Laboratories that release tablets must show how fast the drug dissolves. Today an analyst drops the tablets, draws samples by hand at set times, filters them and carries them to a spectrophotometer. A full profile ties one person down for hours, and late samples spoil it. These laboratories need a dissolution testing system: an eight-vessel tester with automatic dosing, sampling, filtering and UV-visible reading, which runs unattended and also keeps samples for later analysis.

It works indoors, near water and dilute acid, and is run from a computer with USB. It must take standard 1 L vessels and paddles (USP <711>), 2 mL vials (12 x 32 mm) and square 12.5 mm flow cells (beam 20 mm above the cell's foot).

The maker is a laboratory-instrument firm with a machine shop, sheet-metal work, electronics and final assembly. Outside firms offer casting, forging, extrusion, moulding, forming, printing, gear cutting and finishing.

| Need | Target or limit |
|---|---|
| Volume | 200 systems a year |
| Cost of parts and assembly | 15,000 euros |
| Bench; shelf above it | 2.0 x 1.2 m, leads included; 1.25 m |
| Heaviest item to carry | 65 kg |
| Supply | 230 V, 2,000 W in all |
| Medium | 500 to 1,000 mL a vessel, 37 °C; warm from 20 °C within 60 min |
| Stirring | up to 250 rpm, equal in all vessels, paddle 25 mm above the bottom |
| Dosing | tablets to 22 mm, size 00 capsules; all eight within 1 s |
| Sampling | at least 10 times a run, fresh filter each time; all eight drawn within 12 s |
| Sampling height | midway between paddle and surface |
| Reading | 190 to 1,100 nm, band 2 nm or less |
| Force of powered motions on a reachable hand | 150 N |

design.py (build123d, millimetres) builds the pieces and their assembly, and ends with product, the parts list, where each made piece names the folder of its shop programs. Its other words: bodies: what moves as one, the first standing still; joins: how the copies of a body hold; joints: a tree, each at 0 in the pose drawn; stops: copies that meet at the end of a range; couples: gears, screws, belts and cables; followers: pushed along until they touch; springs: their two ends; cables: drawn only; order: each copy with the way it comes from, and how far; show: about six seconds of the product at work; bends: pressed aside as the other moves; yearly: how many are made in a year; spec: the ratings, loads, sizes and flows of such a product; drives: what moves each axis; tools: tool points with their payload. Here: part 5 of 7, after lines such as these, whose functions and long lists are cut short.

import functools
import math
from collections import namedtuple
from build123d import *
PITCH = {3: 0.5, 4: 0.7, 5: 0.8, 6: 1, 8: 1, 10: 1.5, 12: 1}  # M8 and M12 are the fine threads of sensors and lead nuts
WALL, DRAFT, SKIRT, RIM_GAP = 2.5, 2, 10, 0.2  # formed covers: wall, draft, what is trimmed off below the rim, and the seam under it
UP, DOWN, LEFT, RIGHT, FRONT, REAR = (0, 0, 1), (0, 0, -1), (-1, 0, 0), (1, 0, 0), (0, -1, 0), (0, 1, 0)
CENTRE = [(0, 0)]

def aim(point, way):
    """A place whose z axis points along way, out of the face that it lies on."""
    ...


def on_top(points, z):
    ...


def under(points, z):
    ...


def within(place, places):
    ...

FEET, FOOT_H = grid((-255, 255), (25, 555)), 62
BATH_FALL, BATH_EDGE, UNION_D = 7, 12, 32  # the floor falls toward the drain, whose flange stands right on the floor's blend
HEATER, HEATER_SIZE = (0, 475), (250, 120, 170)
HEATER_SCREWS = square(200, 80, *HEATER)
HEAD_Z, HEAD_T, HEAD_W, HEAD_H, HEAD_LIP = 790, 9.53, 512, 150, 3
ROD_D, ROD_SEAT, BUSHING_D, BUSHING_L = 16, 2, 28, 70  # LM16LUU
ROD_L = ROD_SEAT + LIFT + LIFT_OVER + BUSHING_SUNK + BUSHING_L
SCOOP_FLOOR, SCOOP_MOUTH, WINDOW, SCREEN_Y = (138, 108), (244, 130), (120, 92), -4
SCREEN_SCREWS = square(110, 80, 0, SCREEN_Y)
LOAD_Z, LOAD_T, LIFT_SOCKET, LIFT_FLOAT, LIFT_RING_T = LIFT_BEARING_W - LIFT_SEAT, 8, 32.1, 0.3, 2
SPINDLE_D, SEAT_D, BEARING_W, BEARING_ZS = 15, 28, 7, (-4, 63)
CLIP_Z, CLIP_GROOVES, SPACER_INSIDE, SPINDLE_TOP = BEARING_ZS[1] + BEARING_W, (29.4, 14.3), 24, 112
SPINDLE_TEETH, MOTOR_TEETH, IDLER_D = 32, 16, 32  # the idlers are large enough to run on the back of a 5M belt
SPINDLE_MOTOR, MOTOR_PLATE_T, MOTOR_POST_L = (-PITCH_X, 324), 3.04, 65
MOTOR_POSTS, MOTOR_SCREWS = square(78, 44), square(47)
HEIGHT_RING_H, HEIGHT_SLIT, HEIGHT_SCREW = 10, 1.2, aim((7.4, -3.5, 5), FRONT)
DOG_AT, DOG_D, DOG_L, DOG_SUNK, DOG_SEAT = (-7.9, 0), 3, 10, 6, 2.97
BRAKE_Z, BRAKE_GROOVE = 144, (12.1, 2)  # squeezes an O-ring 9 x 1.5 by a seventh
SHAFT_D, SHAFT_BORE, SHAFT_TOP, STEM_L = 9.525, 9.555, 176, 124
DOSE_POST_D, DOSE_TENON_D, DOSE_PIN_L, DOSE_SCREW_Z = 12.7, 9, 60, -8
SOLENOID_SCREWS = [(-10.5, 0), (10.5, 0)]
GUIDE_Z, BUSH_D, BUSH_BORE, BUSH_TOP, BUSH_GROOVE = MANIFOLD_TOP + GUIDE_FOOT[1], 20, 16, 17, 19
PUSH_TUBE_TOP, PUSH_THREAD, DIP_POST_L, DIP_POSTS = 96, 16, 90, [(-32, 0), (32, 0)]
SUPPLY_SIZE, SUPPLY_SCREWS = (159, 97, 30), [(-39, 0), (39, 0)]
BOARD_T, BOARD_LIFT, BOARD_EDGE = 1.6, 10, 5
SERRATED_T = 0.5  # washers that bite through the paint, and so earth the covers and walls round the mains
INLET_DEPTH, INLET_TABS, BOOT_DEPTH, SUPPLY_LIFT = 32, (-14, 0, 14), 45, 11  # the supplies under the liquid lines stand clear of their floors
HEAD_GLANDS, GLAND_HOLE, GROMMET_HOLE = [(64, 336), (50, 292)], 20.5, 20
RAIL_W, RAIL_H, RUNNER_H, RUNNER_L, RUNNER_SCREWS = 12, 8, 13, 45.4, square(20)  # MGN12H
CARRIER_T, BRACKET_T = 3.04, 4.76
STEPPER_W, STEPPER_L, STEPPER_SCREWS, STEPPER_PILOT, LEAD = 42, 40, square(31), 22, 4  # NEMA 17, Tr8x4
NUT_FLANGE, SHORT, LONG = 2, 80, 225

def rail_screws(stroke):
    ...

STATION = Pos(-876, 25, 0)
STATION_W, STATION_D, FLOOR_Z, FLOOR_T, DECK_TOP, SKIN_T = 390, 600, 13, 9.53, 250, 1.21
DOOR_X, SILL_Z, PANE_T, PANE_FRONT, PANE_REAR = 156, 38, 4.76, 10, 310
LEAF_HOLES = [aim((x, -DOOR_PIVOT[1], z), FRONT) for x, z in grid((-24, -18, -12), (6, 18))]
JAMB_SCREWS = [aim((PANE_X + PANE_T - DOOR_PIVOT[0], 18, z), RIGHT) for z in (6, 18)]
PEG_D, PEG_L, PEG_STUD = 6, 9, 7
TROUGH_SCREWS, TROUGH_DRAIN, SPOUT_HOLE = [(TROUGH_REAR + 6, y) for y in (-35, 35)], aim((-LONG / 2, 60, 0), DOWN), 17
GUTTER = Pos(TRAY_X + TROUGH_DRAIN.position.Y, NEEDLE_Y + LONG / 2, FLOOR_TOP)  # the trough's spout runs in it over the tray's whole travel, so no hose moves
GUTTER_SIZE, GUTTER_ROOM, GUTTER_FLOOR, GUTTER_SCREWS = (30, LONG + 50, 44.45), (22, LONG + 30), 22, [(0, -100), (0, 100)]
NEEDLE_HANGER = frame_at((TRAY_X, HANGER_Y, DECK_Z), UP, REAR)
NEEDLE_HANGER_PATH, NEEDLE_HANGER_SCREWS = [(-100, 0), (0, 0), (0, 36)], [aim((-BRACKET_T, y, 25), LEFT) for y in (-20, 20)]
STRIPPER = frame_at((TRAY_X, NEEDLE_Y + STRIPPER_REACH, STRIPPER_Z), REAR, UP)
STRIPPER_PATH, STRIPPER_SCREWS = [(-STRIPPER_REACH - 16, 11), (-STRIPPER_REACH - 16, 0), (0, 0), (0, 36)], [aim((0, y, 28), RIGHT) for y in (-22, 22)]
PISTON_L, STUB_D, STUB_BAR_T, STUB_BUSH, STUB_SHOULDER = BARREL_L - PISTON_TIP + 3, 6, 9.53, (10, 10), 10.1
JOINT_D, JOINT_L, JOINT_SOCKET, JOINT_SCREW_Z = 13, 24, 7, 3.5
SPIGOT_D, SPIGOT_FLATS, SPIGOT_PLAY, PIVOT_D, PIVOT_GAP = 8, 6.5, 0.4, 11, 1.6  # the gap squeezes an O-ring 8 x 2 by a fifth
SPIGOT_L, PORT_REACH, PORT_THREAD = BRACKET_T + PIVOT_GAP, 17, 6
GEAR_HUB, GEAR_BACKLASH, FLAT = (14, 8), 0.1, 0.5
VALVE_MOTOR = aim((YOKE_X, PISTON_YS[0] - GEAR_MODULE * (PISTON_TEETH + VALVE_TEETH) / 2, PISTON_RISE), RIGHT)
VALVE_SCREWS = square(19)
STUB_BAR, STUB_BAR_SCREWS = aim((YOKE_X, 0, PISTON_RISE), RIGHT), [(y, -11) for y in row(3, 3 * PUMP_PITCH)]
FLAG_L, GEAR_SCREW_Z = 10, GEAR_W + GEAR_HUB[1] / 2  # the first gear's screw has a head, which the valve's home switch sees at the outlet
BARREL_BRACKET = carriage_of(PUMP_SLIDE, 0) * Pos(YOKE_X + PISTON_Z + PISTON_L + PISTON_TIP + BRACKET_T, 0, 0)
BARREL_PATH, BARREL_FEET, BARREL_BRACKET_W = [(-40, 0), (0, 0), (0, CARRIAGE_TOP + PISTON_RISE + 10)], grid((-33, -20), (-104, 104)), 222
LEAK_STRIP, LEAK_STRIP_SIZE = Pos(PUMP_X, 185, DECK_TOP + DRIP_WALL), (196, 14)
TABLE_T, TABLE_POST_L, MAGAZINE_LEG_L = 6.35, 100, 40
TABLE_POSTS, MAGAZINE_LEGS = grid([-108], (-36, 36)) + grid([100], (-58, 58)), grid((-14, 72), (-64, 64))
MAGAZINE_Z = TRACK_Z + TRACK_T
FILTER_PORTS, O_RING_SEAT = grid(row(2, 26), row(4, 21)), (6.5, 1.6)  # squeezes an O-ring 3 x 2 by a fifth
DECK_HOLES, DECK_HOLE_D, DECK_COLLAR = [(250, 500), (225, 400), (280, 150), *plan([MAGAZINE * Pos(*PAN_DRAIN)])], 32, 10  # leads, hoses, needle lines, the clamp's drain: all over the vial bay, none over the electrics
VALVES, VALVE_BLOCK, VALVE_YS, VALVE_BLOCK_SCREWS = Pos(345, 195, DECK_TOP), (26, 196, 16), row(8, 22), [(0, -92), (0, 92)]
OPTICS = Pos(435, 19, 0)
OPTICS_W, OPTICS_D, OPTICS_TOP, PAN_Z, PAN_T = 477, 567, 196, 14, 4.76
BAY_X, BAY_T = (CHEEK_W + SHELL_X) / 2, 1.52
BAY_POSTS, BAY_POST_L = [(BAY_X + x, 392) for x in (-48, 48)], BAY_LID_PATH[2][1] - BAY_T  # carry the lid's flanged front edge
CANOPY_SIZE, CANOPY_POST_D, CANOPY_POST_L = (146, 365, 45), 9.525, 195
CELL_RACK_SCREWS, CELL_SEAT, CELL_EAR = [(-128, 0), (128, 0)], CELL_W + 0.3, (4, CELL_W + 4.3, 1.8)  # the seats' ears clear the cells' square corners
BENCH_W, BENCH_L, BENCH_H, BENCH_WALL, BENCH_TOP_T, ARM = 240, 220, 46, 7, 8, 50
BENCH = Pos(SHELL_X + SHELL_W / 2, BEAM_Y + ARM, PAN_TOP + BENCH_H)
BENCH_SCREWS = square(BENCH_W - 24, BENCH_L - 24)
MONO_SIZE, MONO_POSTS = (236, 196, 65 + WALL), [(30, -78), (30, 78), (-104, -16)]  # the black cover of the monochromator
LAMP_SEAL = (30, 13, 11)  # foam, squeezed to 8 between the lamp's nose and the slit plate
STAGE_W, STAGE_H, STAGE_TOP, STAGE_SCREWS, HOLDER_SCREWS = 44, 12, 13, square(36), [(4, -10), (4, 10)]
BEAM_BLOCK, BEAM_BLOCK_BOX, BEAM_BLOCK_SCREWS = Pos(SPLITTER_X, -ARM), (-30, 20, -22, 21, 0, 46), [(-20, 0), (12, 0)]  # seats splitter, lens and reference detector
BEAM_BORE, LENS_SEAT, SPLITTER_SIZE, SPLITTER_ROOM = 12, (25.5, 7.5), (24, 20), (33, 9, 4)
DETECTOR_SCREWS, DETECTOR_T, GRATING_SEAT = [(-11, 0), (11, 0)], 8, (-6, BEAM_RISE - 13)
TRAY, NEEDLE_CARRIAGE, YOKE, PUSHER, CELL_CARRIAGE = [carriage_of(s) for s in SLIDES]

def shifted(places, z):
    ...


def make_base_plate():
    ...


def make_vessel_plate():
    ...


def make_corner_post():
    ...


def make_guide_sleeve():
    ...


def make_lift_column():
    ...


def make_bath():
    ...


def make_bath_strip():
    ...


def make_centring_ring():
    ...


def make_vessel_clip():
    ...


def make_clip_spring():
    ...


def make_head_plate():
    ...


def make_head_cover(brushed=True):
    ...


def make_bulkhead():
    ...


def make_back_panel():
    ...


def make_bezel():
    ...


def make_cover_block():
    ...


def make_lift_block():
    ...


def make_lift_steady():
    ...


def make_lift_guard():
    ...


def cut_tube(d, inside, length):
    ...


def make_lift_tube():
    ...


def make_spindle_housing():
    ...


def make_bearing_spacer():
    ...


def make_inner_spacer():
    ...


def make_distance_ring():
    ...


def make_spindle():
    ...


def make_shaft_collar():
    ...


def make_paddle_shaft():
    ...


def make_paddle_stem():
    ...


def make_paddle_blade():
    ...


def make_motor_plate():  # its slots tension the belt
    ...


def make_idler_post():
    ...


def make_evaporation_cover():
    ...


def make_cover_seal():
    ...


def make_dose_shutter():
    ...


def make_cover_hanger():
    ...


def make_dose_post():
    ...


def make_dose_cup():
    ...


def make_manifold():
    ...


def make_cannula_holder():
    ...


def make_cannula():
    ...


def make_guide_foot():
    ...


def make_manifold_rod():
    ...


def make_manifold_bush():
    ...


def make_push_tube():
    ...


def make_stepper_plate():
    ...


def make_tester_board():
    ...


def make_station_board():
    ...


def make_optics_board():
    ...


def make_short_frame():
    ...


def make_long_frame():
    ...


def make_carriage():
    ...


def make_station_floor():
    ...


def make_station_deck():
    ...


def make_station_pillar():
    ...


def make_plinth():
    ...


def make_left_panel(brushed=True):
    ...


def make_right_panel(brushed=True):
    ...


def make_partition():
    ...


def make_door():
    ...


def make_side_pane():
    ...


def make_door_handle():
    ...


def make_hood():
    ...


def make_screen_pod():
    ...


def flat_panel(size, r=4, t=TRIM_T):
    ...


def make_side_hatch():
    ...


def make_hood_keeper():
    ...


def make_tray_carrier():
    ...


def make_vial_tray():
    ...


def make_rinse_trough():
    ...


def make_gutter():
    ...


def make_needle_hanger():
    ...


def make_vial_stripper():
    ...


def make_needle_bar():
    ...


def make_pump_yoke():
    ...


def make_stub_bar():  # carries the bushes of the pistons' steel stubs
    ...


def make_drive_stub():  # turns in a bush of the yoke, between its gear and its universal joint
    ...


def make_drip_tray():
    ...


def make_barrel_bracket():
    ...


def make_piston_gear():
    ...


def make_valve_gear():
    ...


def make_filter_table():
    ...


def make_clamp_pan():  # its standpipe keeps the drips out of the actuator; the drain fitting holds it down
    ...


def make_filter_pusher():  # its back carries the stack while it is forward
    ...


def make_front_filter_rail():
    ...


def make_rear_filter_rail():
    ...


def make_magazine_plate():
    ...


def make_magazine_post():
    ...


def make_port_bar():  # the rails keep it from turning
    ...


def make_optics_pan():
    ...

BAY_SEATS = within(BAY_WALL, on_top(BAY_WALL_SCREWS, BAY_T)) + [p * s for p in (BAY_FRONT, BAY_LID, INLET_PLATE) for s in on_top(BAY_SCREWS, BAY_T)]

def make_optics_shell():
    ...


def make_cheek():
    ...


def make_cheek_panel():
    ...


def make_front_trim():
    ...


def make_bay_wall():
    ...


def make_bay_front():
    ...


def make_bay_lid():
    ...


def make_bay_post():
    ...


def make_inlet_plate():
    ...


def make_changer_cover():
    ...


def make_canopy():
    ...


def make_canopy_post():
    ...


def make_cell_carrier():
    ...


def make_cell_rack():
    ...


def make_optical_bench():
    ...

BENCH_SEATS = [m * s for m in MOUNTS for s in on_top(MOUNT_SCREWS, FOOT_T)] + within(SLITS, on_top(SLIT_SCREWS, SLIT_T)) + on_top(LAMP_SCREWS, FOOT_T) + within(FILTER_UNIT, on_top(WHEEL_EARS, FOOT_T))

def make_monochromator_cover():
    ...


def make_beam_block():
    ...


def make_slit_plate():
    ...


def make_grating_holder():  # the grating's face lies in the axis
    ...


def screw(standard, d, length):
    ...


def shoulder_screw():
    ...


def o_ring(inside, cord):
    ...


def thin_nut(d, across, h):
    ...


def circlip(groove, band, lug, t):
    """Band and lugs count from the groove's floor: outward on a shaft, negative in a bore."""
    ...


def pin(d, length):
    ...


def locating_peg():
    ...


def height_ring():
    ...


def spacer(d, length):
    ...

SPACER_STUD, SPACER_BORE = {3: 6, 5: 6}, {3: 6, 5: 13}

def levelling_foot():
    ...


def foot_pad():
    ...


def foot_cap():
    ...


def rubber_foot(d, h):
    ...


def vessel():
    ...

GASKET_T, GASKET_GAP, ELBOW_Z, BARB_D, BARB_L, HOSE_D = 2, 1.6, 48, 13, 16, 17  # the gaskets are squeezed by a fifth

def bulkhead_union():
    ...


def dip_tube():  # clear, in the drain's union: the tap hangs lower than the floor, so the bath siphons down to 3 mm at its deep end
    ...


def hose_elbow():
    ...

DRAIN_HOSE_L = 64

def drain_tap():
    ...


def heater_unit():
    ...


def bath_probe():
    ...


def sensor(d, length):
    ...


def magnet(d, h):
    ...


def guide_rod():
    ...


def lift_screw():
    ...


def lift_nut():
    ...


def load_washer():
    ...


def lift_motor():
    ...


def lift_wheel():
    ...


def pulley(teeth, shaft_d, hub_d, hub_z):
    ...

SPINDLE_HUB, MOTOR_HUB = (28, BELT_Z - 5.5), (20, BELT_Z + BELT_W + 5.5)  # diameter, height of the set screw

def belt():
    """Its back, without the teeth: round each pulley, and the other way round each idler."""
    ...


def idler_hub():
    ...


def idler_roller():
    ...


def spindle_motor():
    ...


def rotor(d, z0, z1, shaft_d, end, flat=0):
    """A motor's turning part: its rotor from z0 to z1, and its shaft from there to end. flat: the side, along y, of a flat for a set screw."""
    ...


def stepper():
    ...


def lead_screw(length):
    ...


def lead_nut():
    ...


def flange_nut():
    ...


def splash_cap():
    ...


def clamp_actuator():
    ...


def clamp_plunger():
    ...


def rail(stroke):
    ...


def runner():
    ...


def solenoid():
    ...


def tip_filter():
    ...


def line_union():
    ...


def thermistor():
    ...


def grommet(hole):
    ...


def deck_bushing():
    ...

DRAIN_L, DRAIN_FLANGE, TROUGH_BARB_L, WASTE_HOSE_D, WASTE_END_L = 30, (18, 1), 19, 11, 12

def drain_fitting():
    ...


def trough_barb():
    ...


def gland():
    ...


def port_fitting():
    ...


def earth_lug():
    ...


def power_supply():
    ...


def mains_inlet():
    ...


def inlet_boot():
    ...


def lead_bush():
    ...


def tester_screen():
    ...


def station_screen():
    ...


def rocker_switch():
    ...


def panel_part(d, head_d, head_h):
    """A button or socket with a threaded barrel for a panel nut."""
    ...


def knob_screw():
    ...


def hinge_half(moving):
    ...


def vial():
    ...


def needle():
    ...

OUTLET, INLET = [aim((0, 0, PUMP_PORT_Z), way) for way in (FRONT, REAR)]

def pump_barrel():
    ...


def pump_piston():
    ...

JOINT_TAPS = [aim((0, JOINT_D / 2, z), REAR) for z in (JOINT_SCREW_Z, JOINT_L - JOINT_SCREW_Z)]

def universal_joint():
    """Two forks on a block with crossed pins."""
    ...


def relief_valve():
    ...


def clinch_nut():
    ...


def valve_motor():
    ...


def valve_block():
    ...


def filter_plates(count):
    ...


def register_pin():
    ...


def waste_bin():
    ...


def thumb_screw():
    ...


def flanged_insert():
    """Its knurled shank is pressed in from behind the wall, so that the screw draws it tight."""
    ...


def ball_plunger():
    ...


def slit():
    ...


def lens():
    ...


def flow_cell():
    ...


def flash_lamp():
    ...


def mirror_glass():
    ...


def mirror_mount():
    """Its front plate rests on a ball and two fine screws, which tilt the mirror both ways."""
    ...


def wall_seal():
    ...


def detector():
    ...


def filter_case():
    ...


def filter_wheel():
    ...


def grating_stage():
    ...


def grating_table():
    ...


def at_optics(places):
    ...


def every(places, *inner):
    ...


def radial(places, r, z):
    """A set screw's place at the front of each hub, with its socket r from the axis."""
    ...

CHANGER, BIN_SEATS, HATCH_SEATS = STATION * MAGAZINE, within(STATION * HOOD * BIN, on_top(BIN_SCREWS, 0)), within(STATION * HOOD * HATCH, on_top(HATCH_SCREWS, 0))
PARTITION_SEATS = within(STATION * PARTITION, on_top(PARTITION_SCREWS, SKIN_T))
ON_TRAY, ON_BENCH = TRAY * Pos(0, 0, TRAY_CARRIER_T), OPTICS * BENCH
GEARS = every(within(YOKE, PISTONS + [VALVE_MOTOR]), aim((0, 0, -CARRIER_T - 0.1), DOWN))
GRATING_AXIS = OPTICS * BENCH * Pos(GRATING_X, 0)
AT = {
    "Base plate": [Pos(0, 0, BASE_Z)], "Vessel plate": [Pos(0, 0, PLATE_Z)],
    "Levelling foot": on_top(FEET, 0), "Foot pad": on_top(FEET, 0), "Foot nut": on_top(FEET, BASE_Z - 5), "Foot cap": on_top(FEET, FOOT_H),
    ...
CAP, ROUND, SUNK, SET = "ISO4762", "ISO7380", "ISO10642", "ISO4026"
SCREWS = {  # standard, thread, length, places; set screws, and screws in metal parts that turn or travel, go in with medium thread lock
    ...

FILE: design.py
    "Partition screw": (ROUND, 4, 10, shifted(PARTITION_SEATS, SERRATED_T)),
    "Trough screw": (SUNK, 4, 20, within(TRAY, under(TROUGH_SCREWS, 0))),
    "Gutter screw": (SUNK, 4, 20, within(STATION * GUTTER, under(GUTTER_SCREWS, -FLOOR_T))),
    "Stub bar screw": (SUNK, 4, 12, within(YOKE * STUB_BAR, under(STUB_BAR_SCREWS, -CARRIER_T))),
    "Bracket screw": (ROUND, 4, 12, within(STATION * NEEDLE_HANGER, NEEDLE_HANGER_SCREWS) + within(STATION * BARREL_BRACKET, on_top(BARREL_FEET, BRACKET_T))),
    "Stripper screw": (ROUND, 4, 6, within(STATION * STRIPPER, STRIPPER_SCREWS)),
    "Barrel screw": (ROUND, 4, 10, shifted(AT["Pivot washer"], 1)),
    "Joint screw": (SET, 3, 4, every(AT["Universal joint"], *JOINT_TAPS)),
    "Valve motor screw": (SUNK, 3, 8, within(YOKE * VALVE_MOTOR, under(VALVE_SCREWS, -CARRIER_T))),
    "Gear screw": (SET, 3, 4, radial(GEARS[1:], STUB_D / 2 - FLAT + 4, GEAR_SCREW_Z)),
    "Flag screw": (CAP, 3, FLAG_L, radial(GEARS[:1], STUB_D / 2 - FLAT + FLAG_L, GEAR_SCREW_Z)),
    "Valve block screw": (CAP, 4, 25, within(STATION * VALVES, on_top(VALVE_BLOCK_SCREWS, VALVE_BLOCK[2]))),
    "Table screw": (ROUND, 5, 16, shifted(AT["Table spacer"], TABLE_POST_L + TABLE_T)),
    "Track screw": (ROUND, 5, 30, within(CHANGER, on_top(MAGAZINE_LEGS, MAGAZINE_Z + TABLE_T))),
    "Magazine screw": (SUNK, 6, 20, every(AT["Magazine post"], *under(CENTRE, -TABLE_T))),
    "Bay screw": (ROUND, 4, 6, at_optics(BAY_SEATS)),
    "Bay post screw": (ROUND, 5, 12, every(AT["Bay post"], *under(CENTRE, -PAN_T)) + shifted(AT["Bay post"], BAY_POST_L + BAY_T)),
    "Canopy screw": (ROUND, 5, 12, every(AT["Canopy post"], *under(CENTRE, -PAN_T)) + shifted(AT["Canopy post"], CANOPY_POST_L + WALL)),
    "Rack screw": (SUNK, 3, 12, within(CELL_CARRIAGE, under(CELL_RACK_SCREWS, 0))),
    "Bench screw": (ROUND, 5, 12, within(OPTICS * BENCH, under(BENCH_SCREWS, -BENCH_H - PAN_T))),
    "Mount screw": (ROUND, 4, 8, within(ON_BENCH, BENCH_SEATS)),
    "Beam block screw": (CAP, 4, 16, within(ON_BENCH * BEAM_BLOCK, under(BEAM_BLOCK_SCREWS, -BENCH_TOP_T))),
    "Monochromator screw": (ROUND, 5, 12, shifted(AT["Cover spacer"], MONO_SIZE[2])),
    "Detector screw": (ROUND, 3, 12, every(AT["Detector"], *on_top(DETECTOR_SCREWS, DETECTOR_T))),
    "Stage screw": (SUNK, 3, 20, within(GRATING_AXIS, on_top(STAGE_SCREWS, STAGE_H))),
    "Grating screw": (SUNK, 3, 10, within(GRATING_AXIS, on_top(HOLDER_SCREWS, GRATING_SEAT[1]))),
}
AT |= {name: places for name, (*size, places) in SCREWS.items()}


def placed(name, piece):
    return [place * piece for place in AT[name]]


def screws(name):
    return placed(name, screw(*SCREWS[name][:3]))


if __name__ == "__main__":
    assembly = Compound(children=[
        *placed("Base plate", make_base_plate()),  # Base plate
        *placed("Vessel plate", make_vessel_plate()),  # Vessel plate
        *placed("Levelling foot", levelling_foot()),  # Levelling foot
        *placed("Foot pad", foot_pad()),  # Foot pad
        *placed("Foot nut", thin_nut(10, 16, 5)),  # Foot nut
        *placed("Foot cap", foot_cap()),  # Foot cap
        *placed("Corner post", make_corner_post()),  # Corner post
        *placed("Guide sleeve", make_guide_sleeve()),  # Guide sleeve
        *placed("Lift column", make_lift_column()),  # Lift column
        *placed("Linear bushing", cut_tube(BUSHING_D, ROD_D + 0.01, BUSHING_L)),  # Linear bushing
        *placed("Lift nut", lift_nut()),  # Lift nut
        *placed("Bath", make_bath()),  # Bath
        *placed("Bath strip", make_bath_strip()),  # Bath strip
        *placed("Bath union", bulkhead_union()),  # Bath union
        *placed("Dip tube", dip_tube()),  # Dip tube
        *placed("Hose elbow", hose_elbow()),  # Hose elbow
        *placed("Bath gasket", cut_tube(UNION_D, 21, GASKET_T)),  # Bath gasket
        *placed("Drain tap", drain_tap()),  # Drain tap
        *placed("Drain hose", cut_tube(HOSE_D, BARB_D - 0.3, DRAIN_HOSE_L)),  # Drain hose
        *placed("Hose end", cut_tube(HOSE_D, BARB_D - 0.3, BARB_L)),  # Hose end
        *placed("Hose clamp", cut_tube(HOSE_D + 6, HOSE_D - 0.6, 7)),  # Hose clamp
        *placed("Heater circulator", heater_unit()),  # Heater circulator
        *placed("Bath probe", bath_probe()),  # Bath probe
        *placed("Centring ring", make_centring_ring()),  # Centring ring
        *placed("Vessel", vessel()),  # Vessel
        *placed("Vessel clip", make_vessel_clip()),  # Vessel clip
        *placed("Clip spring", make_clip_spring()),  # Clip spring
        *placed("Clip screw", shoulder_screw()),  # Clip screw
        *placed("Head plate", make_head_plate()),  # Head plate
        *placed("Head cover", make_head_cover()),  # Head cover
        *placed("Bulkhead", make_bulkhead()),  # Bulkhead
        *placed("Back panel", make_back_panel()),  # Back panel
        *placed("Bezel", make_bezel()),  # Bezel
        *placed("Tester screen", tester_screen()),  # Tester screen
        *placed("Cover block", make_cover_block()),  # Cover block
        *placed("Guide rod", guide_rod()),  # Guide rod
        *placed("Rod washer", cut_tube(18, 6.4, 1.6)),  # Rod washer
        *placed("Lift block", make_lift_block()),  # Lift block
        *placed("Lift steady", make_lift_steady()),  # Lift steady
        *placed("Lift guard", make_lift_guard()),  # Lift guard
        *placed("Lead bush", lead_bush()),  # Lead bush
        *placed("Lift tube", make_lift_tube()),  # Lift tube
        *placed("Lift screw", lift_screw()),  # Lift screw
        *placed("Lift bearing inner ring", cut_tube(15.1, 10, 8)),  # Lift bearing inner ring
        *placed("Lift bearing outer ring", cut_tube(26, 15.2, 8)),  # Lift bearing outer ring
        *placed("Load washer", load_washer()),  # Load washer
        *placed("Lift circlip", circlip(9.6, 1.8, 3.3, 1)),  # Lift circlip
        *placed("Lift support ring", cut_tube(32, 22, LIFT_RING_T)),  # Lift support ring
        *placed("Lift motor", lift_motor()),  # Lift motor
        *placed("Lift worm wheel", lift_wheel()),  # Lift worm wheel
        *placed("Head home sensor", sensor(8, 60)),  # Head home sensor
        *placed("Spindle housing", make_spindle_housing()),  # Spindle housing
        *placed("Bearing spacer", make_bearing_spacer()),  # Bearing spacer
        *placed("Inner spacer", make_inner_spacer()),  # Inner spacer
        *placed("Distance ring", make_distance_ring()),  # Distance ring
        *placed("Spindle bearing inner ring", cut_tube(19.2, SPINDLE_D, BEARING_W)),  # Spindle bearing inner ring
        *placed("Spindle bearing outer ring", cut_tube(SEAT_D, 19.3, BEARING_W)),  # Spindle bearing outer ring
        *placed("Housing circlip", circlip(CLIP_GROOVES[0], -2.9, -4.8, 1.2)),  # Housing circlip
        *placed("Spindle circlip", circlip(CLIP_GROOVES[1], 2.2, 3.6, 1)),  # Spindle circlip
        *placed("Spindle", make_spindle()),  # Spindle
        *placed("Spindle pulley", pulley(SPINDLE_TEETH, SPINDLE_D, *SPINDLE_HUB)),  # Spindle pulley
        *placed("Shaft collar", make_shaft_collar()),  # Shaft collar
        *placed("Height ring", height_ring()),  # Height ring
        *placed("Drive dog", pin(DOG_D, DOG_L)),  # Drive dog
        *placed("Shaft brake", o_ring((SHAFT_D + BRAKE_GROOVE[0]) / 2 - 1.5, 1.5)),  # Shaft brake
        *placed("Paddle shaft", make_paddle_shaft()),  # Paddle shaft
        *placed("Paddle stem", make_paddle_stem()),  # Paddle stem
        *placed("Paddle blade", make_paddle_blade()),  # Paddle blade
        *placed("Motor spacer", spacer(5, MOTOR_POST_L)),  # Motor spacer
        *placed("Motor plate", make_motor_plate()),  # Motor plate
        *placed("Spindle motor", spindle_motor()),  # Spindle motor
        *placed("Spindle motor rotor", rotor(30, -55.9, -10.1, 8, 33, flat=-1)),  # Spindle motor rotor
        *placed("Motor pulley", pulley(MOTOR_TEETH, 8, *MOTOR_HUB)),  # Motor pulley
        *placed("Idler post", make_idler_post()),  # Idler post
        *placed("Idler hub", idler_hub()),  # Idler hub
        *placed("Idler roller", idler_roller()),  # Idler roller
        *placed("Belt", belt()),  # Belt
        *placed("Evaporation cover", make_evaporation_cover()),  # Evaporation cover
        *placed("Cover seal", make_cover_seal()),  # Cover seal
        *placed("Cover hanger", make_cover_hanger()),  # Cover hanger
        *placed("Dose solenoid", solenoid()),  # Dose solenoid
        *placed("Dose armature", rotor(12, 5.1, 15.9, 4, -HEAD_T - 15)),  # Dose armature
        *placed("Dose post", make_dose_post()),  # Dose post
        *placed("Dose pin", pin(4, DOSE_PIN_L)),  # Dose pin
        *placed("Dose cup", make_dose_cup()),  # Dose cup
        *placed("Dose shutter", make_dose_shutter()),  # Dose shutter
        *placed("Manifold", make_manifold()),  # Manifold
        *placed("Cannula holder", make_cannula_holder()),  # Cannula holder
        *placed("Cannula", make_cannula()),  # Cannula
        *placed("Line union", line_union()),  # Line union
        *placed("Tip filter", tip_filter()),  # Tip filter
        *placed("Thermistor probe", thermistor()),  # Thermistor probe
        *placed("Guide foot", make_guide_foot()),  # Guide foot
        *placed("Manifold rod", make_manifold_rod()),  # Manifold rod
        *placed("Manifold bush", make_manifold_bush()),  # Manifold bush
        *placed("Bush circlip", circlip(BUSH_GROOVE, 2.6, 4, 1.2)),  # Bush circlip
        *placed("Manifold washer", cut_tube(18, 6.4, 1.6)),  # Manifold washer
        *placed("Push tube", make_push_tube()),  # Push tube
        *placed("Stepper spacer", spacer(5, DIP_POST_L)),  # Stepper spacer
        *placed("Stepper plate", make_stepper_plate()),  # Stepper plate
        *placed("Stepper", stepper()),  # Stepper
        *placed("Manifold stepper", stepper()),  # Manifold stepper
        *placed("Manifold lead screw", lead_screw(138)),  # Manifold lead screw
        *placed("Short lead screw", lead_screw(SHORT + 25)),  # Short lead screw
        *placed("Long lead screw", lead_screw(LONG + 25)),  # Long lead screw
        *placed("Lead nut", lead_nut()),  # Lead nut
        *placed("Flange nut", flange_nut()),  # Flange nut
        *placed("Short frame", make_short_frame()),  # Short frame
        *placed("Long frame", make_long_frame()),  # Long frame
        *placed("Short rail", rail(SHORT)),  # Short rail
        *placed("Long rail", rail(LONG)),  # Long rail
        *placed("Rail block", runner()),  # Rail block
        *placed("Carriage", make_carriage()),  # Carriage
        *placed("Home sensor", sensor(5, 24)),  # Home sensor
        *placed("Sensor nut", thin_nut(5, 8, 2.7)),  # Sensor nut
        *placed("Head sensor nut", thin_nut(8, 13, 4)),  # Head sensor nut
        *placed("Needle home sensor", sensor(8, 60)),  # Needle home sensor
        *placed("Needle sensor nut", thin_nut(8, 13, 4)),  # Needle sensor nut
        *placed("Tester board", make_tester_board()),  # Tester board
        *placed("Station board", make_station_board()),  # Station board
        *placed("Optics board", make_optics_board()),  # Optics board
        *placed("Board spacer", spacer(3, BOARD_LIFT)),  # Board spacer
        *placed("Power supply", power_supply()),  # Power supply
        *placed("Mains inlet", mains_inlet()),  # Mains inlet
        *placed("Inlet boot", inlet_boot()),  # Inlet boot
        *placed("Supply spacer", cut_tube(16, 3.4, SUPPLY_LIFT)),  # Supply spacer
        *placed("Serrated washer", cut_tube(8, 4.3, SERRATED_T)),  # Serrated washer
        *placed("Earth lug", earth_lug()),  # Earth lug
        *placed("Earth nut", thin_nut(4, 7, 3.2)),  # Earth nut
        *placed("Inlet nut", thin_nut(3, 5.5, 2.4)),  # Inlet nut
        *placed("Cable gland", gland()),  # Cable gland
        *placed("Gland nut", thin_nut(20, 24, 4)),  # Gland nut
        *placed("Grommet", grommet(GROMMET_HOLE)),  # Grommet
        *placed("Wide grommet", grommet(DECK_HOLE_D)),  # Wide grommet
        *placed("Deck bushing", deck_bushing()),  # Deck bushing
        *placed("Station floor", make_station_floor()),  # Station floor
        *placed("Station deck", make_station_deck()),  # Station deck
        *placed("Station pillar", make_station_pillar()),  # Station pillar
        *placed("Plinth", make_plinth()),  # Plinth
        *placed("Station foot", rubber_foot(22, FLOOR_Z - WALL)),  # Station foot
        *placed("Left panel", make_left_panel()),  # Left panel
        *placed("Right panel", make_right_panel()),  # Right panel
        *placed("Partition", make_partition()),  # Partition
        *placed("Clinch nut", clinch_nut()),  # Clinch nut
        *placed("Power switch", rocker_switch()),  # Power switch
        *placed("Door", make_door()),  # Door
        *placed("Side pane", make_side_pane()),  # Side pane
        *placed("Door handle", make_door_handle()),  # Door handle
        *placed("Hinge door leaf", hinge_half(moving=True)),  # Hinge door leaf
        *placed("Hinge jamb leaf", hinge_half(moving=False)),  # Hinge jamb leaf
        *placed("Hood", make_hood()),  # Hood
        *placed("Screen pod", make_screen_pod()),  # Screen pod
        *placed("Station screen", station_screen()),  # Station screen
        *placed("Side hatch", make_side_hatch()),  # Side hatch
        *placed("USB socket", panel_part(12, 15, 2)),  # USB socket
        *placed("Roof knob", knob_screw()),  # Roof knob
        *placed("Hood keeper", make_hood_keeper()),  # Hood keeper
        *placed("Link socket", panel_part(12, 15, 2)),  # Link socket
        *placed("Panel nut", thin_nut(12, 15, 3)),  # Panel nut
        *placed("Tray carrier", make_tray_carrier()),  # Tray carrier
        *placed("Vial tray", make_vial_tray()),  # Vial tray
        *placed("Locating peg", locating_peg()),  # Locating peg
        *placed("Rinse trough", make_rinse_trough()),  # Rinse trough
        *placed("Trough barb", trough_barb()),  # Trough barb
        *placed("Gutter", make_gutter()),  # Gutter
        *placed("Waste hose end", cut_tube(WASTE_HOSE_D, 7.7, WASTE_END_L)),  # Waste hose end
        *placed("Waste hose clip", cut_tube(WASTE_HOSE_D + 4, WASTE_HOSE_D - 0.5, 6)),  # Waste hose clip
        *placed("Leak sensor", flat_panel(LEAK_STRIP_SIZE, 2, 3)),  # Leak sensor
        *placed("Drip tray", make_drip_tray()),  # Drip tray
        *placed("Drain fitting", drain_fitting()),  # Drain fitting
        *placed("Vial", vial()),  # Vial
        *placed("Needle hanger", make_needle_hanger()),  # Needle hanger
        *placed("Vial stripper", make_vial_stripper()),  # Vial stripper
        *placed("Needle bar", make_needle_bar()),  # Needle bar
        *placed("Needle", needle()),  # Needle
        *placed("Pump yoke", make_pump_yoke()),  # Pump yoke
        *placed("Stub bar", make_stub_bar()),  # Stub bar
        *placed("Stub bush", cut_tube(STUB_BUSH[0] + 0.04, STUB_D + 0.04, STUB_BUSH[1])),  # Stub bush
        *placed("Barrel bracket", make_barrel_bracket()),  # Barrel bracket
        *placed("Pump barrel", pump_barrel()),  # Pump barrel
        *placed("Pump piston", pump_piston()),  # Pump piston
        *placed("Drive stub", make_drive_stub()),  # Drive stub
        *placed("Universal joint", universal_joint()),  # Universal joint
        *placed("Pivot ring", o_ring(SPIGOT_D, 2)),  # Pivot ring
        *placed("Pivot washer", cut_tube(12, 4.3, 1)),  # Pivot washer
        *placed("Relief valve", relief_valve()),  # Relief valve
        *placed("Piston gear", make_piston_gear()),  # Piston gear
        *placed("Valve gear", make_valve_gear()),  # Valve gear
        *placed("Valve motor", valve_motor()),  # Valve motor
        *placed("Valve motor rotor", rotor(18, 6.1, 49.9, 6, -17, flat=1)),  # Valve motor rotor
        *placed("Diverter valves", valve_block()),  # Diverter valves
        *placed("Door switch", sensor(5, 24)),  # Door switch
        *placed("Door magnet", magnet(6, 3)),  # Door magnet
        *placed("Table spacer", spacer(5, TABLE_POST_L)),  # Table spacer
        *placed("Filter table", make_filter_table()),  # Filter table
        *placed("Clamp pan", make_clamp_pan()),  # Clamp pan
        *placed("Filter pusher", make_filter_pusher()),  # Filter pusher
        *placed("Magazine spacer", spacer(5, MAGAZINE_LEG_L)),  # Magazine spacer
        *placed("Front filter rail", make_front_filter_rail()),  # Front filter rail
        *placed("Rear filter rail", make_rear_filter_rail()),  # Rear filter rail
        *placed("Magazine plate", make_magazine_plate()),  # Magazine plate
        *placed("Magazine post", make_magazine_post()),  # Magazine post
        *placed("Filter plate", filter_plates(1)),  # Filter plate
        *placed("Filter stack", filter_plates(15)),  # Filter stack
        *placed("Clamp actuator", clamp_actuator()),  # Clamp actuator
        *placed("Clamp plunger", clamp_plunger()),  # Clamp plunger
        *placed("Splash cap", splash_cap()),  # Splash cap
        *placed("Port bar", make_port_bar()),  # Port bar
        *placed("Register pin", register_pin()),  # Register pin
        *placed("Port seal", o_ring(3, 2)),  # Port seal
        *placed("Port fitting", port_fitting()),  # Port fitting
        *placed("Waste bin", waste_bin()),  # Waste bin
        *placed("Bin screw", thumb_screw()),  # Bin screw
        *placed("Bin insert", flanged_insert()),  # Bin insert
        *placed("Hatch insert", flanged_insert()),  # Hatch insert
        *placed("Optics pan", make_optics_pan()),  # Optics pan
        *placed("Optics foot", rubber_foot(36, PAN_Z)),  # Optics foot
        *placed("Optics shell", make_optics_shell()),  # Optics shell
        *placed("Front trim", make_front_trim()),  # Front trim
        *placed("Power button", panel_part(16, 20, 3)),  # Power button
        *placed("Button nut", thin_nut(16, 19, 3)),  # Button nut
        *placed("Cheek", make_cheek()),  # Cheek
        *placed("Cheek panel", make_cheek_panel()),  # Cheek panel
        *placed("Bay wall", make_bay_wall()),  # Bay wall
        *placed("Bay front", make_bay_front()),  # Bay front
        *placed("Bay lid", make_bay_lid()),  # Bay lid

        *placed("Bay post", make_bay_post()),  # Bay post
        *placed("Inlet plate", make_inlet_plate()),  # Inlet plate
        *placed("Changer cover", make_changer_cover()),  # Changer cover
        *placed("Canopy", make_canopy()),  # Canopy
        *placed("Canopy post", make_canopy_post()),  # Canopy post
        *placed("Cell carrier", make_cell_carrier()),  # Cell carrier
        *placed("Cell rack", make_cell_rack()),  # Cell rack
        *placed("Ball plunger", ball_plunger()),  # Ball plunger
        *placed("Flow cell", flow_cell()),  # Flow cell
        *placed("Optical bench", make_optical_bench()),  # Optical bench
        *placed("Monochromator cover", make_monochromator_cover()),  # Monochromator cover
        *placed("Cover spacer", spacer(5, MONO_SIZE[2] - WALL)),  # Cover spacer
        *placed("Mirror mount", mirror_mount()),  # Mirror mount
        *placed("Beam block", make_beam_block()),  # Beam block
        *placed("Filter wheel case", filter_case()),  # Filter wheel case
        *placed("Filter wheel", filter_wheel()),  # Filter wheel
        *placed("Slit plate", make_slit_plate()),  # Slit plate
        *placed("Flash lamp", flash_lamp()),  # Flash lamp
        *placed("Lamp seal", cut_tube(*LAMP_SEAL)),  # Lamp seal
        *placed("Wall seal", wall_seal()),  # Wall seal
        *placed("Slit", slit()),  # Slit
        *placed("Lens", lens()),  # Lens
        *placed("Concave mirror", mirror_glass()),  # Concave mirror
        *placed("Beam splitter", flat_panel(SPLITTER_SIZE, 0, 2)),  # Beam splitter
        *placed("Detector", detector()),  # Detector
        *placed("Detector nut", thin_nut(3, 5.5, 2.4)),  # Detector nut
        *placed("Grating holder", make_grating_holder()),  # Grating holder
        *placed("Grating", flat_panel((26, 26), 0, 6)),  # Grating
        *placed("Grating stage", grating_stage()),  # Grating stage
        *placed("Grating table", grating_table()),  # Grating table
        *screws("Post screw"),  # Post screw
        *screws("Sleeve screw"),  # Sleeve screw
        *screws("Lift nut screw"),  # Lift nut screw
        *screws("Bath screw"),  # Bath screw
        *screws("Rod screw"),  # Rod screw
        *screws("Stop screw"),  # Stop screw
        *screws("Head panel screw"),  # Head panel screw
        *screws("Screen screw"),  # Screen screw
        *screws("Block screw"),  # Block screw
        *screws("Hatch screw"),  # Hatch screw
        *screws("Keeper screw"),  # Keeper screw
        *screws("Shell screw"),  # Shell screw
        *screws("Lift block screw"),  # Lift block screw
        *screws("Guard screw"),  # Guard screw
        *screws("Lift motor screw"),  # Lift motor screw
        *screws("Housing screw"),  # Housing screw
        *screws("Pulley screw"),  # Pulley screw
        *screws("Collar screw"),  # Collar screw
        *screws("Height screw"),  # Height screw
        *screws("Motor screw"),  # Motor screw
        *screws("Spacer screw"),  # Spacer screw
        *screws("Idler screw"),  # Idler screw
        *screws("Idler post screw"),  # Idler post screw
        *screws("Hanger screw"),  # Hanger screw
        *screws("Lid screw"),  # Lid screw
        *screws("Solenoid screw"),  # Solenoid screw
        *screws("Dose screw"),  # Dose screw
        *screws("Holder screw"),  # Holder screw
        *screws("Guide screw"),  # Guide screw
        *screws("Push tube screw"),  # Push tube screw
        *screws("Stepper screw"),  # Stepper screw
        *screws("Slide motor screw"),  # Slide motor screw
        *screws("Nut screw"),  # Nut screw
        *screws("Actuator screw"),  # Actuator screw
        *screws("Rail screw"),  # Rail screw
        *screws("Frame screw"),  # Frame screw
        *screws("Carriage screw"),  # Carriage screw
        *screws("Tray screw"),  # Tray screw
        *screws("Board screw"),  # Board screw
        *screws("Head supply screw"),  # Head supply screw
        *screws("Station supply screw"),  # Station supply screw
        *screws("Optics supply screw"),  # Optics supply screw
        *screws("Inlet screw"),  # Inlet screw
        *screws("Earth screw"),  # Earth screw
        *screws("Pillar screw"),  # Pillar screw
        *screws("Foot screw"),  # Foot screw
        *screws("Skin screw"),  # Skin screw
        *screws("Flange screw"),  # Flange screw
        *screws("Pane screw"),  # Pane screw
        *screws("Hinge screw"),  # Hinge screw
        *screws("Handle screw"),  # Handle screw
        *screws("Partition screw"),  # Partition screw
        *screws("Trough screw"),  # Trough screw
        *screws("Gutter screw"),  # Gutter screw
        *screws("Stub bar screw"),  # Stub bar screw
        *screws("Bracket screw"),  # Bracket screw
        *screws("Stripper screw"),  # Stripper screw
        *screws("Barrel screw"),  # Barrel screw
        *screws("Joint screw"),  # Joint screw
        *screws("Valve motor screw"),  # Valve motor screw
        *screws("Gear screw"),  # Gear screw
        *screws("Flag screw"),  # Flag screw
        *screws("Valve block screw"),  # Valve block screw
        *screws("Table screw"),  # Table screw
        *screws("Track screw"),  # Track screw
        *screws("Magazine screw"),  # Magazine screw
        *screws("Bay screw"),  # Bay screw
        *screws("Bay post screw"),  # Bay post screw
        *screws("Canopy screw"),  # Canopy screw
        *screws("Rack screw"),  # Rack screw
        *screws("Bench screw"),  # Bench screw
        *screws("Mount screw"),  # Mount screw
        *screws("Beam block screw"),  # Beam block screw
        *screws("Monochromator screw"),  # Monochromator screw
        *screws("Detector screw"),  # Detector screw
        *screws("Stage screw"),  # Stage screw
        *screws("Grating screw"),  # Grating screw
    ])


# ---------------------------------------------------------------- the product
def copies(*names):
    return [f"{name}-{k + 1}" for name in names for k in range(len(AT[name]))]


def some(name, first, last=None):
    return [f"{name}-{k}" for k in range(first, (last or first) + 1)]


def share(k, *names, of=8):
    """The copies that belong to position k."""
    return [c for name in names for n in [len(AT[name]) // of] for c in some(name, n * (k - 1) + 1, n * k)]


def place_of(copy):
    name, k = copy.rsplit("-", 1)
    return AT[name][int(k) - 1]


def spot(place, x=0, y=0, z=0):
    return [round(v, 3) for v in (place * Pos(x, y, z)).position]


def heading(place, x=0, y=0, z=1):
    return [round(v, 5) for v in (place * Pos(x, y, z)).position - place.position]


AL, SHEET, STEEL, INOX, WETTED, POM = "aluminium 6061-T6", "aluminium 5052-H32", "steel DC01", "stainless steel 304", "stainless steel 316", "acetal (POM)"
WHITE, IVORY, GREY, BLACK, DARK, ANODISED, BARE, BRIGHT = "#ecebe6 paint", "#ecebe6 plastic", "#45484e plastic", "#17181b plastic", "#1b1c1f paint", "#17181b anodised", "aluminium", "stainless steel"
MADE = {
    (AL, WHITE): ["Base plate", "Vessel plate", "Head plate"],
    (AL, ANODISED): ["Guide sleeve", "Guide foot", "Manifold", "Push tube", "Magazine post", "Cell carrier", "Cell rack", "Canopy post", "Bay post", "Grating holder", "Beam block"],
    (AL, "#77797d anodised"): ["Lift guard"],
    (AL, BARE): ["Lift column", "Lift block", "Spindle housing", "Bearing spacer", "Inner spacer", "Distance ring", "Shaft collar", "Motor plate", "Stepper plate", "Carriage", "Station floor", "Station deck", "Station pillar", "Tray carrier",
                 "Idler post", "Filter table", "Filter pusher", "Front filter rail", "Rear filter rail", "Stub bar", "Hood keeper", "Optics pan"],
    (SHEET, WHITE): ["Head cover", "Bulkhead", "Back panel"],
    (SHEET, BARE): ["Needle bar", "Pump yoke"],
    ("mild steel S235", "zinc steel"): ["Needle hanger", "Barrel bracket"],
    ("brass C360", "brass"): ["Piston gear", "Valve gear"],
    (STEEL, WHITE): ["Left panel", "Right panel"],
    (STEEL, DARK): ["Partition", "Bay wall", "Bay front", "Bay lid"],
    (STEEL, "blackened steel"): ["Slit plate"],
    (STEEL, "zinc steel"): ["Short frame", "Long frame", "Inlet plate"],
    (INOX, BRIGHT): ["Corner post", "Lift tube", "Spindle", "Cover hanger", "Manifold rod", "Vial stripper", "Bath strip", "Clip spring", "Drive stub"],
    (WETTED, BRIGHT): ["Paddle shaft", "Paddle stem", "Paddle blade", "Cannula", "Magazine plate", "Port bar"],
    (POM, IVORY): ["Centring ring", "Dose post", "Dose cup", "Dose shutter", "Vial tray"],
    ("PP", IVORY): ["Rinse trough", "Gutter", "Clamp pan"],
    ("silicone", "clear"): ["Cover seal"],
    (POM, BLACK): ["Vessel clip", "Lift steady", "Cannula holder", "Manifold bush"],
    ("ABS", IVORY): ["Bezel", "Cover block", "Hood", "Screen pod", "Door handle", "Optics shell", "Cheek"],
    ("ABS", GREY): ["Plinth", "Side hatch", "Cheek panel", "Front trim"],
    ("ABS", BLACK): ["Changer cover", "Canopy", "Monochromator cover"],
    ("PETG", "clear"): ["Bath", "Drip tray"],
    ("PC", "clear"): ["Evaporation cover"],
    ("acrylic", "#14161c plastic"): ["Door", "Side pane"],
    ("aluminium A356", DARK): ["Optical bench"],
    ("FR4", "green plastic"): ["Tester board", "Station board", "Optics board"],
}


def male(d, z0, z1, pitch=None):
    return [{"male": True, "d": d, "pitch": pitch or PITCH[d], "from": [0, 0, z0], "to": [0, 0, z1]}]


def female(d, places, depth, pitch=None):
    return [{"male": False, "d": d, "pitch": pitch or PITCH[d], "from": spot(p), "to": spot(p, z=-depth)} for p in places]


def bought(name, material, finish, grams, threads=()):
    return {"bought": name, "material": material, "finish": finish, "grams": grams} | ({"threads": threads} if threads else {})


def hex_spacer(d, length):
    return bought(f"hexagon spacer M{d} x {length}, male-female", AL, BARE, round(length * d * d / 170, 1), male(d, 0, -SPACER_STUD[d]) + female(d, on_top(CENTRE, length), SPACER_BORE[d]))


LIFT_SET = "lead screw Tr12x3 with machined end and bronze nut"
LIFT_DRIVE = "worm gear motor 24 V 60 W, 10:1, 1.2 N m, hollow shaft, with encoder, suppressed"
STIR_DRIVE = "brushless gear motor 24 V 60 W, 5:1, with built-in driver and encoder"
STEP_DRIVE = "stepper motor NEMA 17, 24 V 1.2 A 0.4 N m, with lead screw Tr8x4 and nut"
VALVE_DRIVE = "stepper gear motor NEMA 14, 24 V 0.8 A, planetary 19:1, with encoder"
CLAMP_DRIVE = "captive stepper linear actuator NEMA 17, 24 V 1.2 A, 6 mm stroke, with home switch"
GRATING_DRIVE = "rotary stage 44 mm, sprung worm 180:1 without backlash, stepper motor 24 V 0.4 A, repeats to 0.005 degrees, with home switch"
FILTER_DRIVE = "filter wheel with long-pass filters 345 and 610 nm, stepper gear motor 24 V 0.2 A, with home switch"
DOSE_DRIVE, IDLER, RAIL, HINGE = "rotary solenoid 24 V 6 W, 55 degrees, spring return", f"smooth belt idler {IDLER_D} x 11 on ball bearings", "miniature profile rail MGN12, tapped from below, with block MGN12H", "torque hinge 0.4 N m with stop at 100 degrees"
SYRINGE, FILTERS = "rotary piston pump head 10 mL, lapped glass barrel with keyed swivel foot, grooved piston of coated stainless steel", "eight-channel filter plate 0.45 um"
STEPPER_THREADS = female(3, on_top(STEPPER_SCREWS, 0), 4.5)
STEEL_GREY, PIPE = "steel", 1.814  # G1/2, ISO 228
BOUGHT = {
    "Levelling foot": bought("levelling foot M10 x 42", INOX, BRIGHT, 105, male(10, 22, FOOT_H)),
    "Foot pad": bought("non-slip pad 43 x 4", "rubber NBR", "black rubber", 7),
    "Foot nut": {"bought": "ISO4035 M10"},
    "Foot cap": bought("thread cap M10", "PVC", BLACK, 1),
    "Linear bushing": bought("linear ball bushing LM16LUU", "bearing steel 100Cr6", STEEL_GREY, 145),
    "Lift nut": bought(LIFT_SET, "phosphor bronze", "bronze", 48),
    "Lift screw": bought(LIFT_SET, "steel C45", STEEL_GREY, 285),
    "Bath union": bought("tank connector G1/2", "PP", IVORY, 6, male(20.9, 0, 14, PIPE)), "Dip tube": bought("clear push-in elbow 13 x 1.5", "PVC", "clear", 3),
    "Bath gasket": bought("flat gasket 32 x 21 x 2", "rubber EPDM", "black rubber", 1),
    "Hose elbow": bought("hose elbow G1/2 x 13", "PP", IVORY, 24, female(20.9, under(CENTRE, 0), 14, PIPE)),
    "Drain tap": bought("drain tap with hose barb 13", "PP", "#a4a6aa plastic", 22), "Drain hose": bought("silicone hose 13 x 2", "silicone", "clear", 8),
    "Hose end": bought("end of a silicone hose 13 x 2", "silicone", "clear", 2), "Hose clamp": bought("ratchet hose clip 17", "PA6", BLACK, 2),
    "Clip screw": bought("shoulder screw 5 x 10, M4", INOX, BRIGHT, 4, male(4, 0, -8)),
    "Heater circulator": bought("bath heater and circulator 230 V 1100 W with thermostat, dry-run cut-out and thermal fuse", INOX, WHITE, 5200, female(4, under([(x - HEATER[0], y - HEATER[1]) for x, y in HEATER_SCREWS], 0), 10)),
    "Bath probe": bought("bath thermistor 10 k, M8x1", WETTED, BRIGHT, 20, male(8, 0, -10)),
    "Vessel": bought("dissolution vessel 1 L, USP <711>", "glass", "clear", 430),
    "Tester screen": bought("touch screen 5.7 inch, 24 V 5 W, serial", "glass", "#8fb4e8 plastic", 240, female(3, under([(x, y - SCREEN_Y) for x, y in SCREEN_SCREWS], 0), 6)),
    "Guide rod": bought(f"ground shaft 16 h6 x {ROD_L}, tapped M6 at both ends", "hardened shaft steel", "chrome", 560, female(6, on_top(CENTRE, ROD_L) + under(CENTRE, 0), 16)),
    "Rod washer": bought("wide washer ISO 7093 M6", INOX, BRIGHT, 3), "Manifold washer": bought("wide washer ISO 7093 M6", INOX, BRIGHT, 3),
    "Lift bearing inner ring": {"bought": "BEARING 6000"}, "Lift bearing outer ring": {"bought": "BEARING 6000"},
    "Lift motor": bought(LIFT_DRIVE, "zinc", "dark grey paint", 1050), "Lift worm wheel": bought(LIFT_DRIVE, "phosphor bronze", "bronze", 130),
    "Load washer": bought("ring load cell 26 x 8, 1 kN, with amplifier, 5 V", INOX, BRIGHT, 15), "Lift support ring": bought("support ring DIN 988 S 22 x 32", "spring steel", STEEL_GREY, 6),
    "Lift circlip": bought("circlip DIN 471 10 x 1", "spring steel", "blackened steel", 0.4) | {"flexible": True},
    "Height ring": bought("slit clamp collar 3/8 inch, 22 x 10, with face hole", INOX, BRIGHT, 22, female(3, [HEIGHT_SCREW * Pos(0, 0, HEIGHT_SCREW.position.Y - HEIGHT_SLIT / 2)], 7)),
    "Drive dog": {"bought": f"ISO2338 {DOG_D}x{DOG_L}"}, "Shaft brake": {"bought": "ORING 9x1.5"},
    "Head home sensor": bought("inductive home switch M8x1, 24 V, range 3 mm", INOX, BRIGHT, 18, male(8, 0, 56)),
    "Needle home sensor": bought("inductive home switch M8x1, 24 V, range 3 mm", INOX, BRIGHT, 18, male(8, 0, 56)), "Needle sensor nut": {"bought": "ISO4035 M8x1"},
    "Door switch": bought("reed switch M5x0.5, interlock", "brass C360", "nickel", 4, male(5, 0, 20, 0.5)), "Door magnet": {"bought": "MAGNET 6x3"},
    "Sensor nut": {"bought": "ISO4035 M5x0.5"}, "Head sensor nut": {"bought": "ISO4035 M8x1"},
    "Diverter valves": bought("block of eight 3/2 isolating solenoid valves, 24 V 20 W", "PTFE", IVORY, 480),
    "Spindle bearing inner ring": {"bought": "BEARING 6902"}, "Spindle bearing outer ring": {"bought": "BEARING 6902"},
    "Housing circlip": bought("circlip DIN 472 28 x 1.2", "spring steel", "blackened steel", 2) | {"flexible": True},
    "Spindle circlip": bought("circlip DIN 471 15 x 1", "spring steel", "blackened steel", 1) | {"flexible": True},
    "Bush circlip": bought("circlip DIN 471 20 x 1.2", "spring steel", "blackened steel", 1) | {"flexible": True},
    "Spindle pulley": bought(f"toothed pulley HTD 5M, {SPINDLE_TEETH} teeth, bore 15", AL, BARE, 62, female(4, [aim((0, -SPINDLE_HUB[0] / 2, SPINDLE_HUB[1]), FRONT)], (SPINDLE_HUB[0] - SPINDLE_D) / 2)),
    "Motor pulley": bought(f"toothed pulley HTD 5M, {MOTOR_TEETH} teeth, bore 8", AL, BARE, 18, female(4, [aim((0, -MOTOR_HUB[0] / 2, MOTOR_HUB[1]), FRONT)], (MOTOR_HUB[0] - 8) / 2)),
    "Motor spacer": hex_spacer(5, MOTOR_POST_L), "Stepper spacer": hex_spacer(5, DIP_POST_L),
    "Table spacer": hex_spacer(5, TABLE_POST_L), "Magazine spacer": hex_spacer(5, MAGAZINE_LEG_L), "Board spacer": hex_spacer(3, BOARD_LIFT), "Cover spacer": hex_spacer(5, round(MONO_SIZE[2] - WALL)),
    "Spindle motor": bought(STIR_DRIVE, AL, "dark grey paint", 720, female(4, on_top(MOTOR_SCREWS, 0), 8)), "Spindle motor rotor": bought(STIR_DRIVE, "steel C45", STEEL_GREY, 260),
    "Idler hub": bought(IDLER, "steel C45", STEEL_GREY, 5), "Idler roller": bought(IDLER, AL, BARE, 21),
    "Belt": bought("toothed belt HTD 1690-5M, 9 wide", "rubber CR", "black rubber", 62),
    "Dose solenoid": bought(DOSE_DRIVE, "mild steel S235", "zinc steel", 55, female(3, under(SOLENOID_SCREWS, 0), 7.5)), "Dose armature": bought(DOSE_DRIVE, "mild steel S235", STEEL_GREY, 12),
    "Dose pin": bought(f"grooved pin ISO 8740 4 x {DOSE_PIN_L}", WETTED, BRIGHT, 6), "Locating peg": bought("locating pin 6 with cone tip, M4", INOX, BRIGHT, 2, male(4, 0, -PEG_STUD)),
    "Line union": bought("push-on union 3.2 to 1.6", "PP", IVORY, 1), "Tip filter": bought("cannula filter 10 um", "HDPE", IVORY, 0.3),
    "Thermistor probe": bought("sheathed thermistor 10 k, 3.2 mm", WETTED, BRIGHT, 9),
    "Stepper": bought(STEP_DRIVE, AL, "dark grey paint", 200, STEPPER_THREADS), "Manifold stepper": bought(STEP_DRIVE, AL, "dark grey paint", 200, STEPPER_THREADS),
    "Flange nut": bought(STEP_DRIVE, "brass C360", "brass", 9), "Manifold lead screw": bought(STEP_DRIVE, INOX, BRIGHT, 135),
    "Short lead screw": bought(STEP_DRIVE, INOX, BRIGHT, 125), "Long lead screw": bought(STEP_DRIVE, INOX, BRIGHT, 170), "Lead nut": bought(STEP_DRIVE, POM, BLACK, 1.5, male(12, 0, 14)),
    "Short rail": bought(RAIL, "stainless steel 420", BRIGHT, 85, female(4, under(rail_screws(SHORT), 0), 6.5)), "Long rail": bought(RAIL, "stainless steel 420", BRIGHT, 179, female(4, under(rail_screws(LONG), 0), 6.5)),
    "Rail block": bought(RAIL, "stainless steel 420", BRIGHT, 54, female(3, on_top(RUNNER_SCREWS, RUNNER_H), 3.6)),
    "Home sensor": bought("inductive home switch M5x0.5, 24 V, range 1.5 mm", INOX, BRIGHT, 4, male(5, 0, 20, 0.5)),
    "Power supply": bought("enclosed power supply 100-240 V to 24 V 6.5 A 150 W", AL, BARE, 480, female(3, under(SUPPLY_SCREWS, 0), 5)),
    "Mains inlet": bought("mains inlet IEC 60320 C14 with switch and fuse, 250 V 6 A", "PA6", BLACK, 45), "Inlet nut": {"bought": "ISO4032 M3"},
    "Inlet boot": bought("insulating boot for a C14 inlet module", "TPE", BLACK, 8), "Supply spacer": bought("round spacer 16 x 11 for M3", AL, BARE, 5),
    "Serrated washer": bought("serrated lock washer DIN 6798 A 4.3", INOX, BRIGHT, 0.1),
    "Earth lug": bought("earth ring lug M4 with toothed lock ring", "brass C260", "nickel", 1), "Earth nut": {"bought": "ISO4032 M4"},
    "Cable gland": bought("cable gland M20x1.5, long thread, with multi-hole insert", "PA6", BLACK, 11, male(20, 0, -15, 1.5)),
    "Gland nut": bought("lock nut M20x1.5", "PA6", BLACK, 1.5, female(20, on_top(CENTRE, 4), 4, 1.5)),
    "Grommet": bought("cable grommet 20 x 16", "rubber EPDM", "black rubber", 1), "Deck bushing": bought("ribbed cable bushing 32 x 28 with collar", "rubber EPDM", "black rubber", 6),
    "Wide grommet": bought("cable grommet 32 x 28", "rubber EPDM", "black rubber", 2), "Lead bush": bought("cable bushing 5 x 3", "rubber EPDM", "black rubber", 0.1),
    "Splash cap": bought("shaft splash cap 6 x 26", "rubber EPDM", "black rubber", 1),
    "Drain fitting": bought("drain fitting M12x1 with seal and barb 8", "PP", IVORY, 2, male(12, 0, -17)), "Trough barb": bought("hose barb 8, M12x1, with seal", "PP", IVORY, 2, male(12, 0, -6)),
    "Waste hose end": bought("end of a silicone hose 8 x 1.5", "silicone", "clear", 0.6), "Waste hose clip": bought("ratchet hose clip 11", "PA6", BLACK, 1),
    "Leak sensor": bought("leak sensor strip 196 x 14, 24 V, open collector", "PVC", BLACK, 12), "Clinch nut": {"bought": "CLINCH M3"},
    "Station foot": bought("screw-on rubber foot 22", "rubber NBR", "black rubber", 4), "Optics foot": bought("screw-on rubber foot 36", "rubber NBR", "black rubber", 15),
    "Power switch": {"bought": "SWITCH rocker"},
    "Hinge door leaf": bought(HINGE, "zinc", DARK, 22, female(3, shifted(LEAF_HOLES, -PANE_T), 3.3)), "Hinge jamb leaf": bought(HINGE, "zinc", DARK, 15, female(3, shifted(JAMB_SCREWS, -PANE_T), 3.3)),
    "Station screen": bought("touch screen 7 inch, 24 V 5 W, serial", "glass", "#a9bde6 plastic", 260),
    "USB socket": bought("panel socket USB-C, M12x1", "PA6", BLACK, 6, male(12, 0, -14)), "Roof knob": bought("knob screw 22, M6 x 12", "PA6", BLACK, 9, male(6, 0, -12)),
    "Link socket": bought("panel socket M12x1, 4-pole", "PA6", BLACK, 6, male(12, 0, -14)),
    "Panel nut": bought("panel nut M12x1", "brass C360", "nickel", 2, female(12, on_top(CENTRE, 3), 3)),
    "Vial": bought("vial 2 mL, 12 x 32, with screw cap", "glass", "clear", 2.5), "Needle": bought("vented septum needle 1.6 x 48 with M5 hub", WETTED, BRIGHT, 3, male(5, 0, -4)),
    "Pump barrel": bought(SYRINGE, "glass", "clear", 85, female(4, under(CENTRE, -SPIGOT_L), 11) + [{"male": True, "d": 6, "pitch": PITCH[6], "from": spot(OUTLET, z=PORT_REACH - PORT_THREAD), "to": spot(OUTLET, z=PORT_REACH)}]),
    "Pump piston": bought(SYRINGE, WETTED, BRIGHT, 180), "Universal joint": bought("miniature universal joint 13 x 24, bores 6, without backlash", INOX, BRIGHT, 17, female(3, JOINT_TAPS, (JOINT_D - STUB_D) / 2)),
    "Pivot ring": bought("O-ring 8 x 2", "rubber EPDM", "black rubber", 0.1), "Pivot washer": bought("wide washer ISO 7093 M4", INOX, BRIGHT, 0.8),
    "Relief valve": bought("relief tee 2.8 bar, M6, ferruled for 1.6 tube", "PTFE", IVORY, 3, female(6, under(CENTRE, 0), PORT_THREAD)),
    "Stub bush": bought("plain bush ISO 2795 6 x 10 x 10", "sintered bronze", "bronze", 3.5),
    "Valve motor": bought(VALVE_DRIVE, AL, "dark grey paint", 230, female(3, under(VALVE_SCREWS, 0), 6)), "Valve motor rotor": bought(VALVE_DRIVE, "steel C45", STEEL_GREY, 80),
    "Filter plate": bought(FILTERS, "PP", IVORY, 22), "Filter stack": bought("pack of 15 filter plates", "PP", IVORY, 330) | {"prop": True},
    "Port seal": bought("O-ring 3 x 2, 50 Shore A", "silicone", "#b5482e plastic", 0.06), "Port fitting": bought("compression fitting M3 for 1.6 tube, with ferrule and seal, 35 bar", WETTED, BRIGHT, 1.4, male(3, 0, O_RING_SEAT[1] - TABLE_T)),
    "Register pin": bought("headed locating pin 4 m6 with cone tip", WETTED, BRIGHT, 0.7),
    "Waste bin": bought("clear wall bin 150 x 125 x 88", "acrylic", "clear", 250), "Bin screw": bought("knurled thumb screw DIN 653 M4 x 8", INOX, BRIGHT, 6, male(4, 0, -8)),
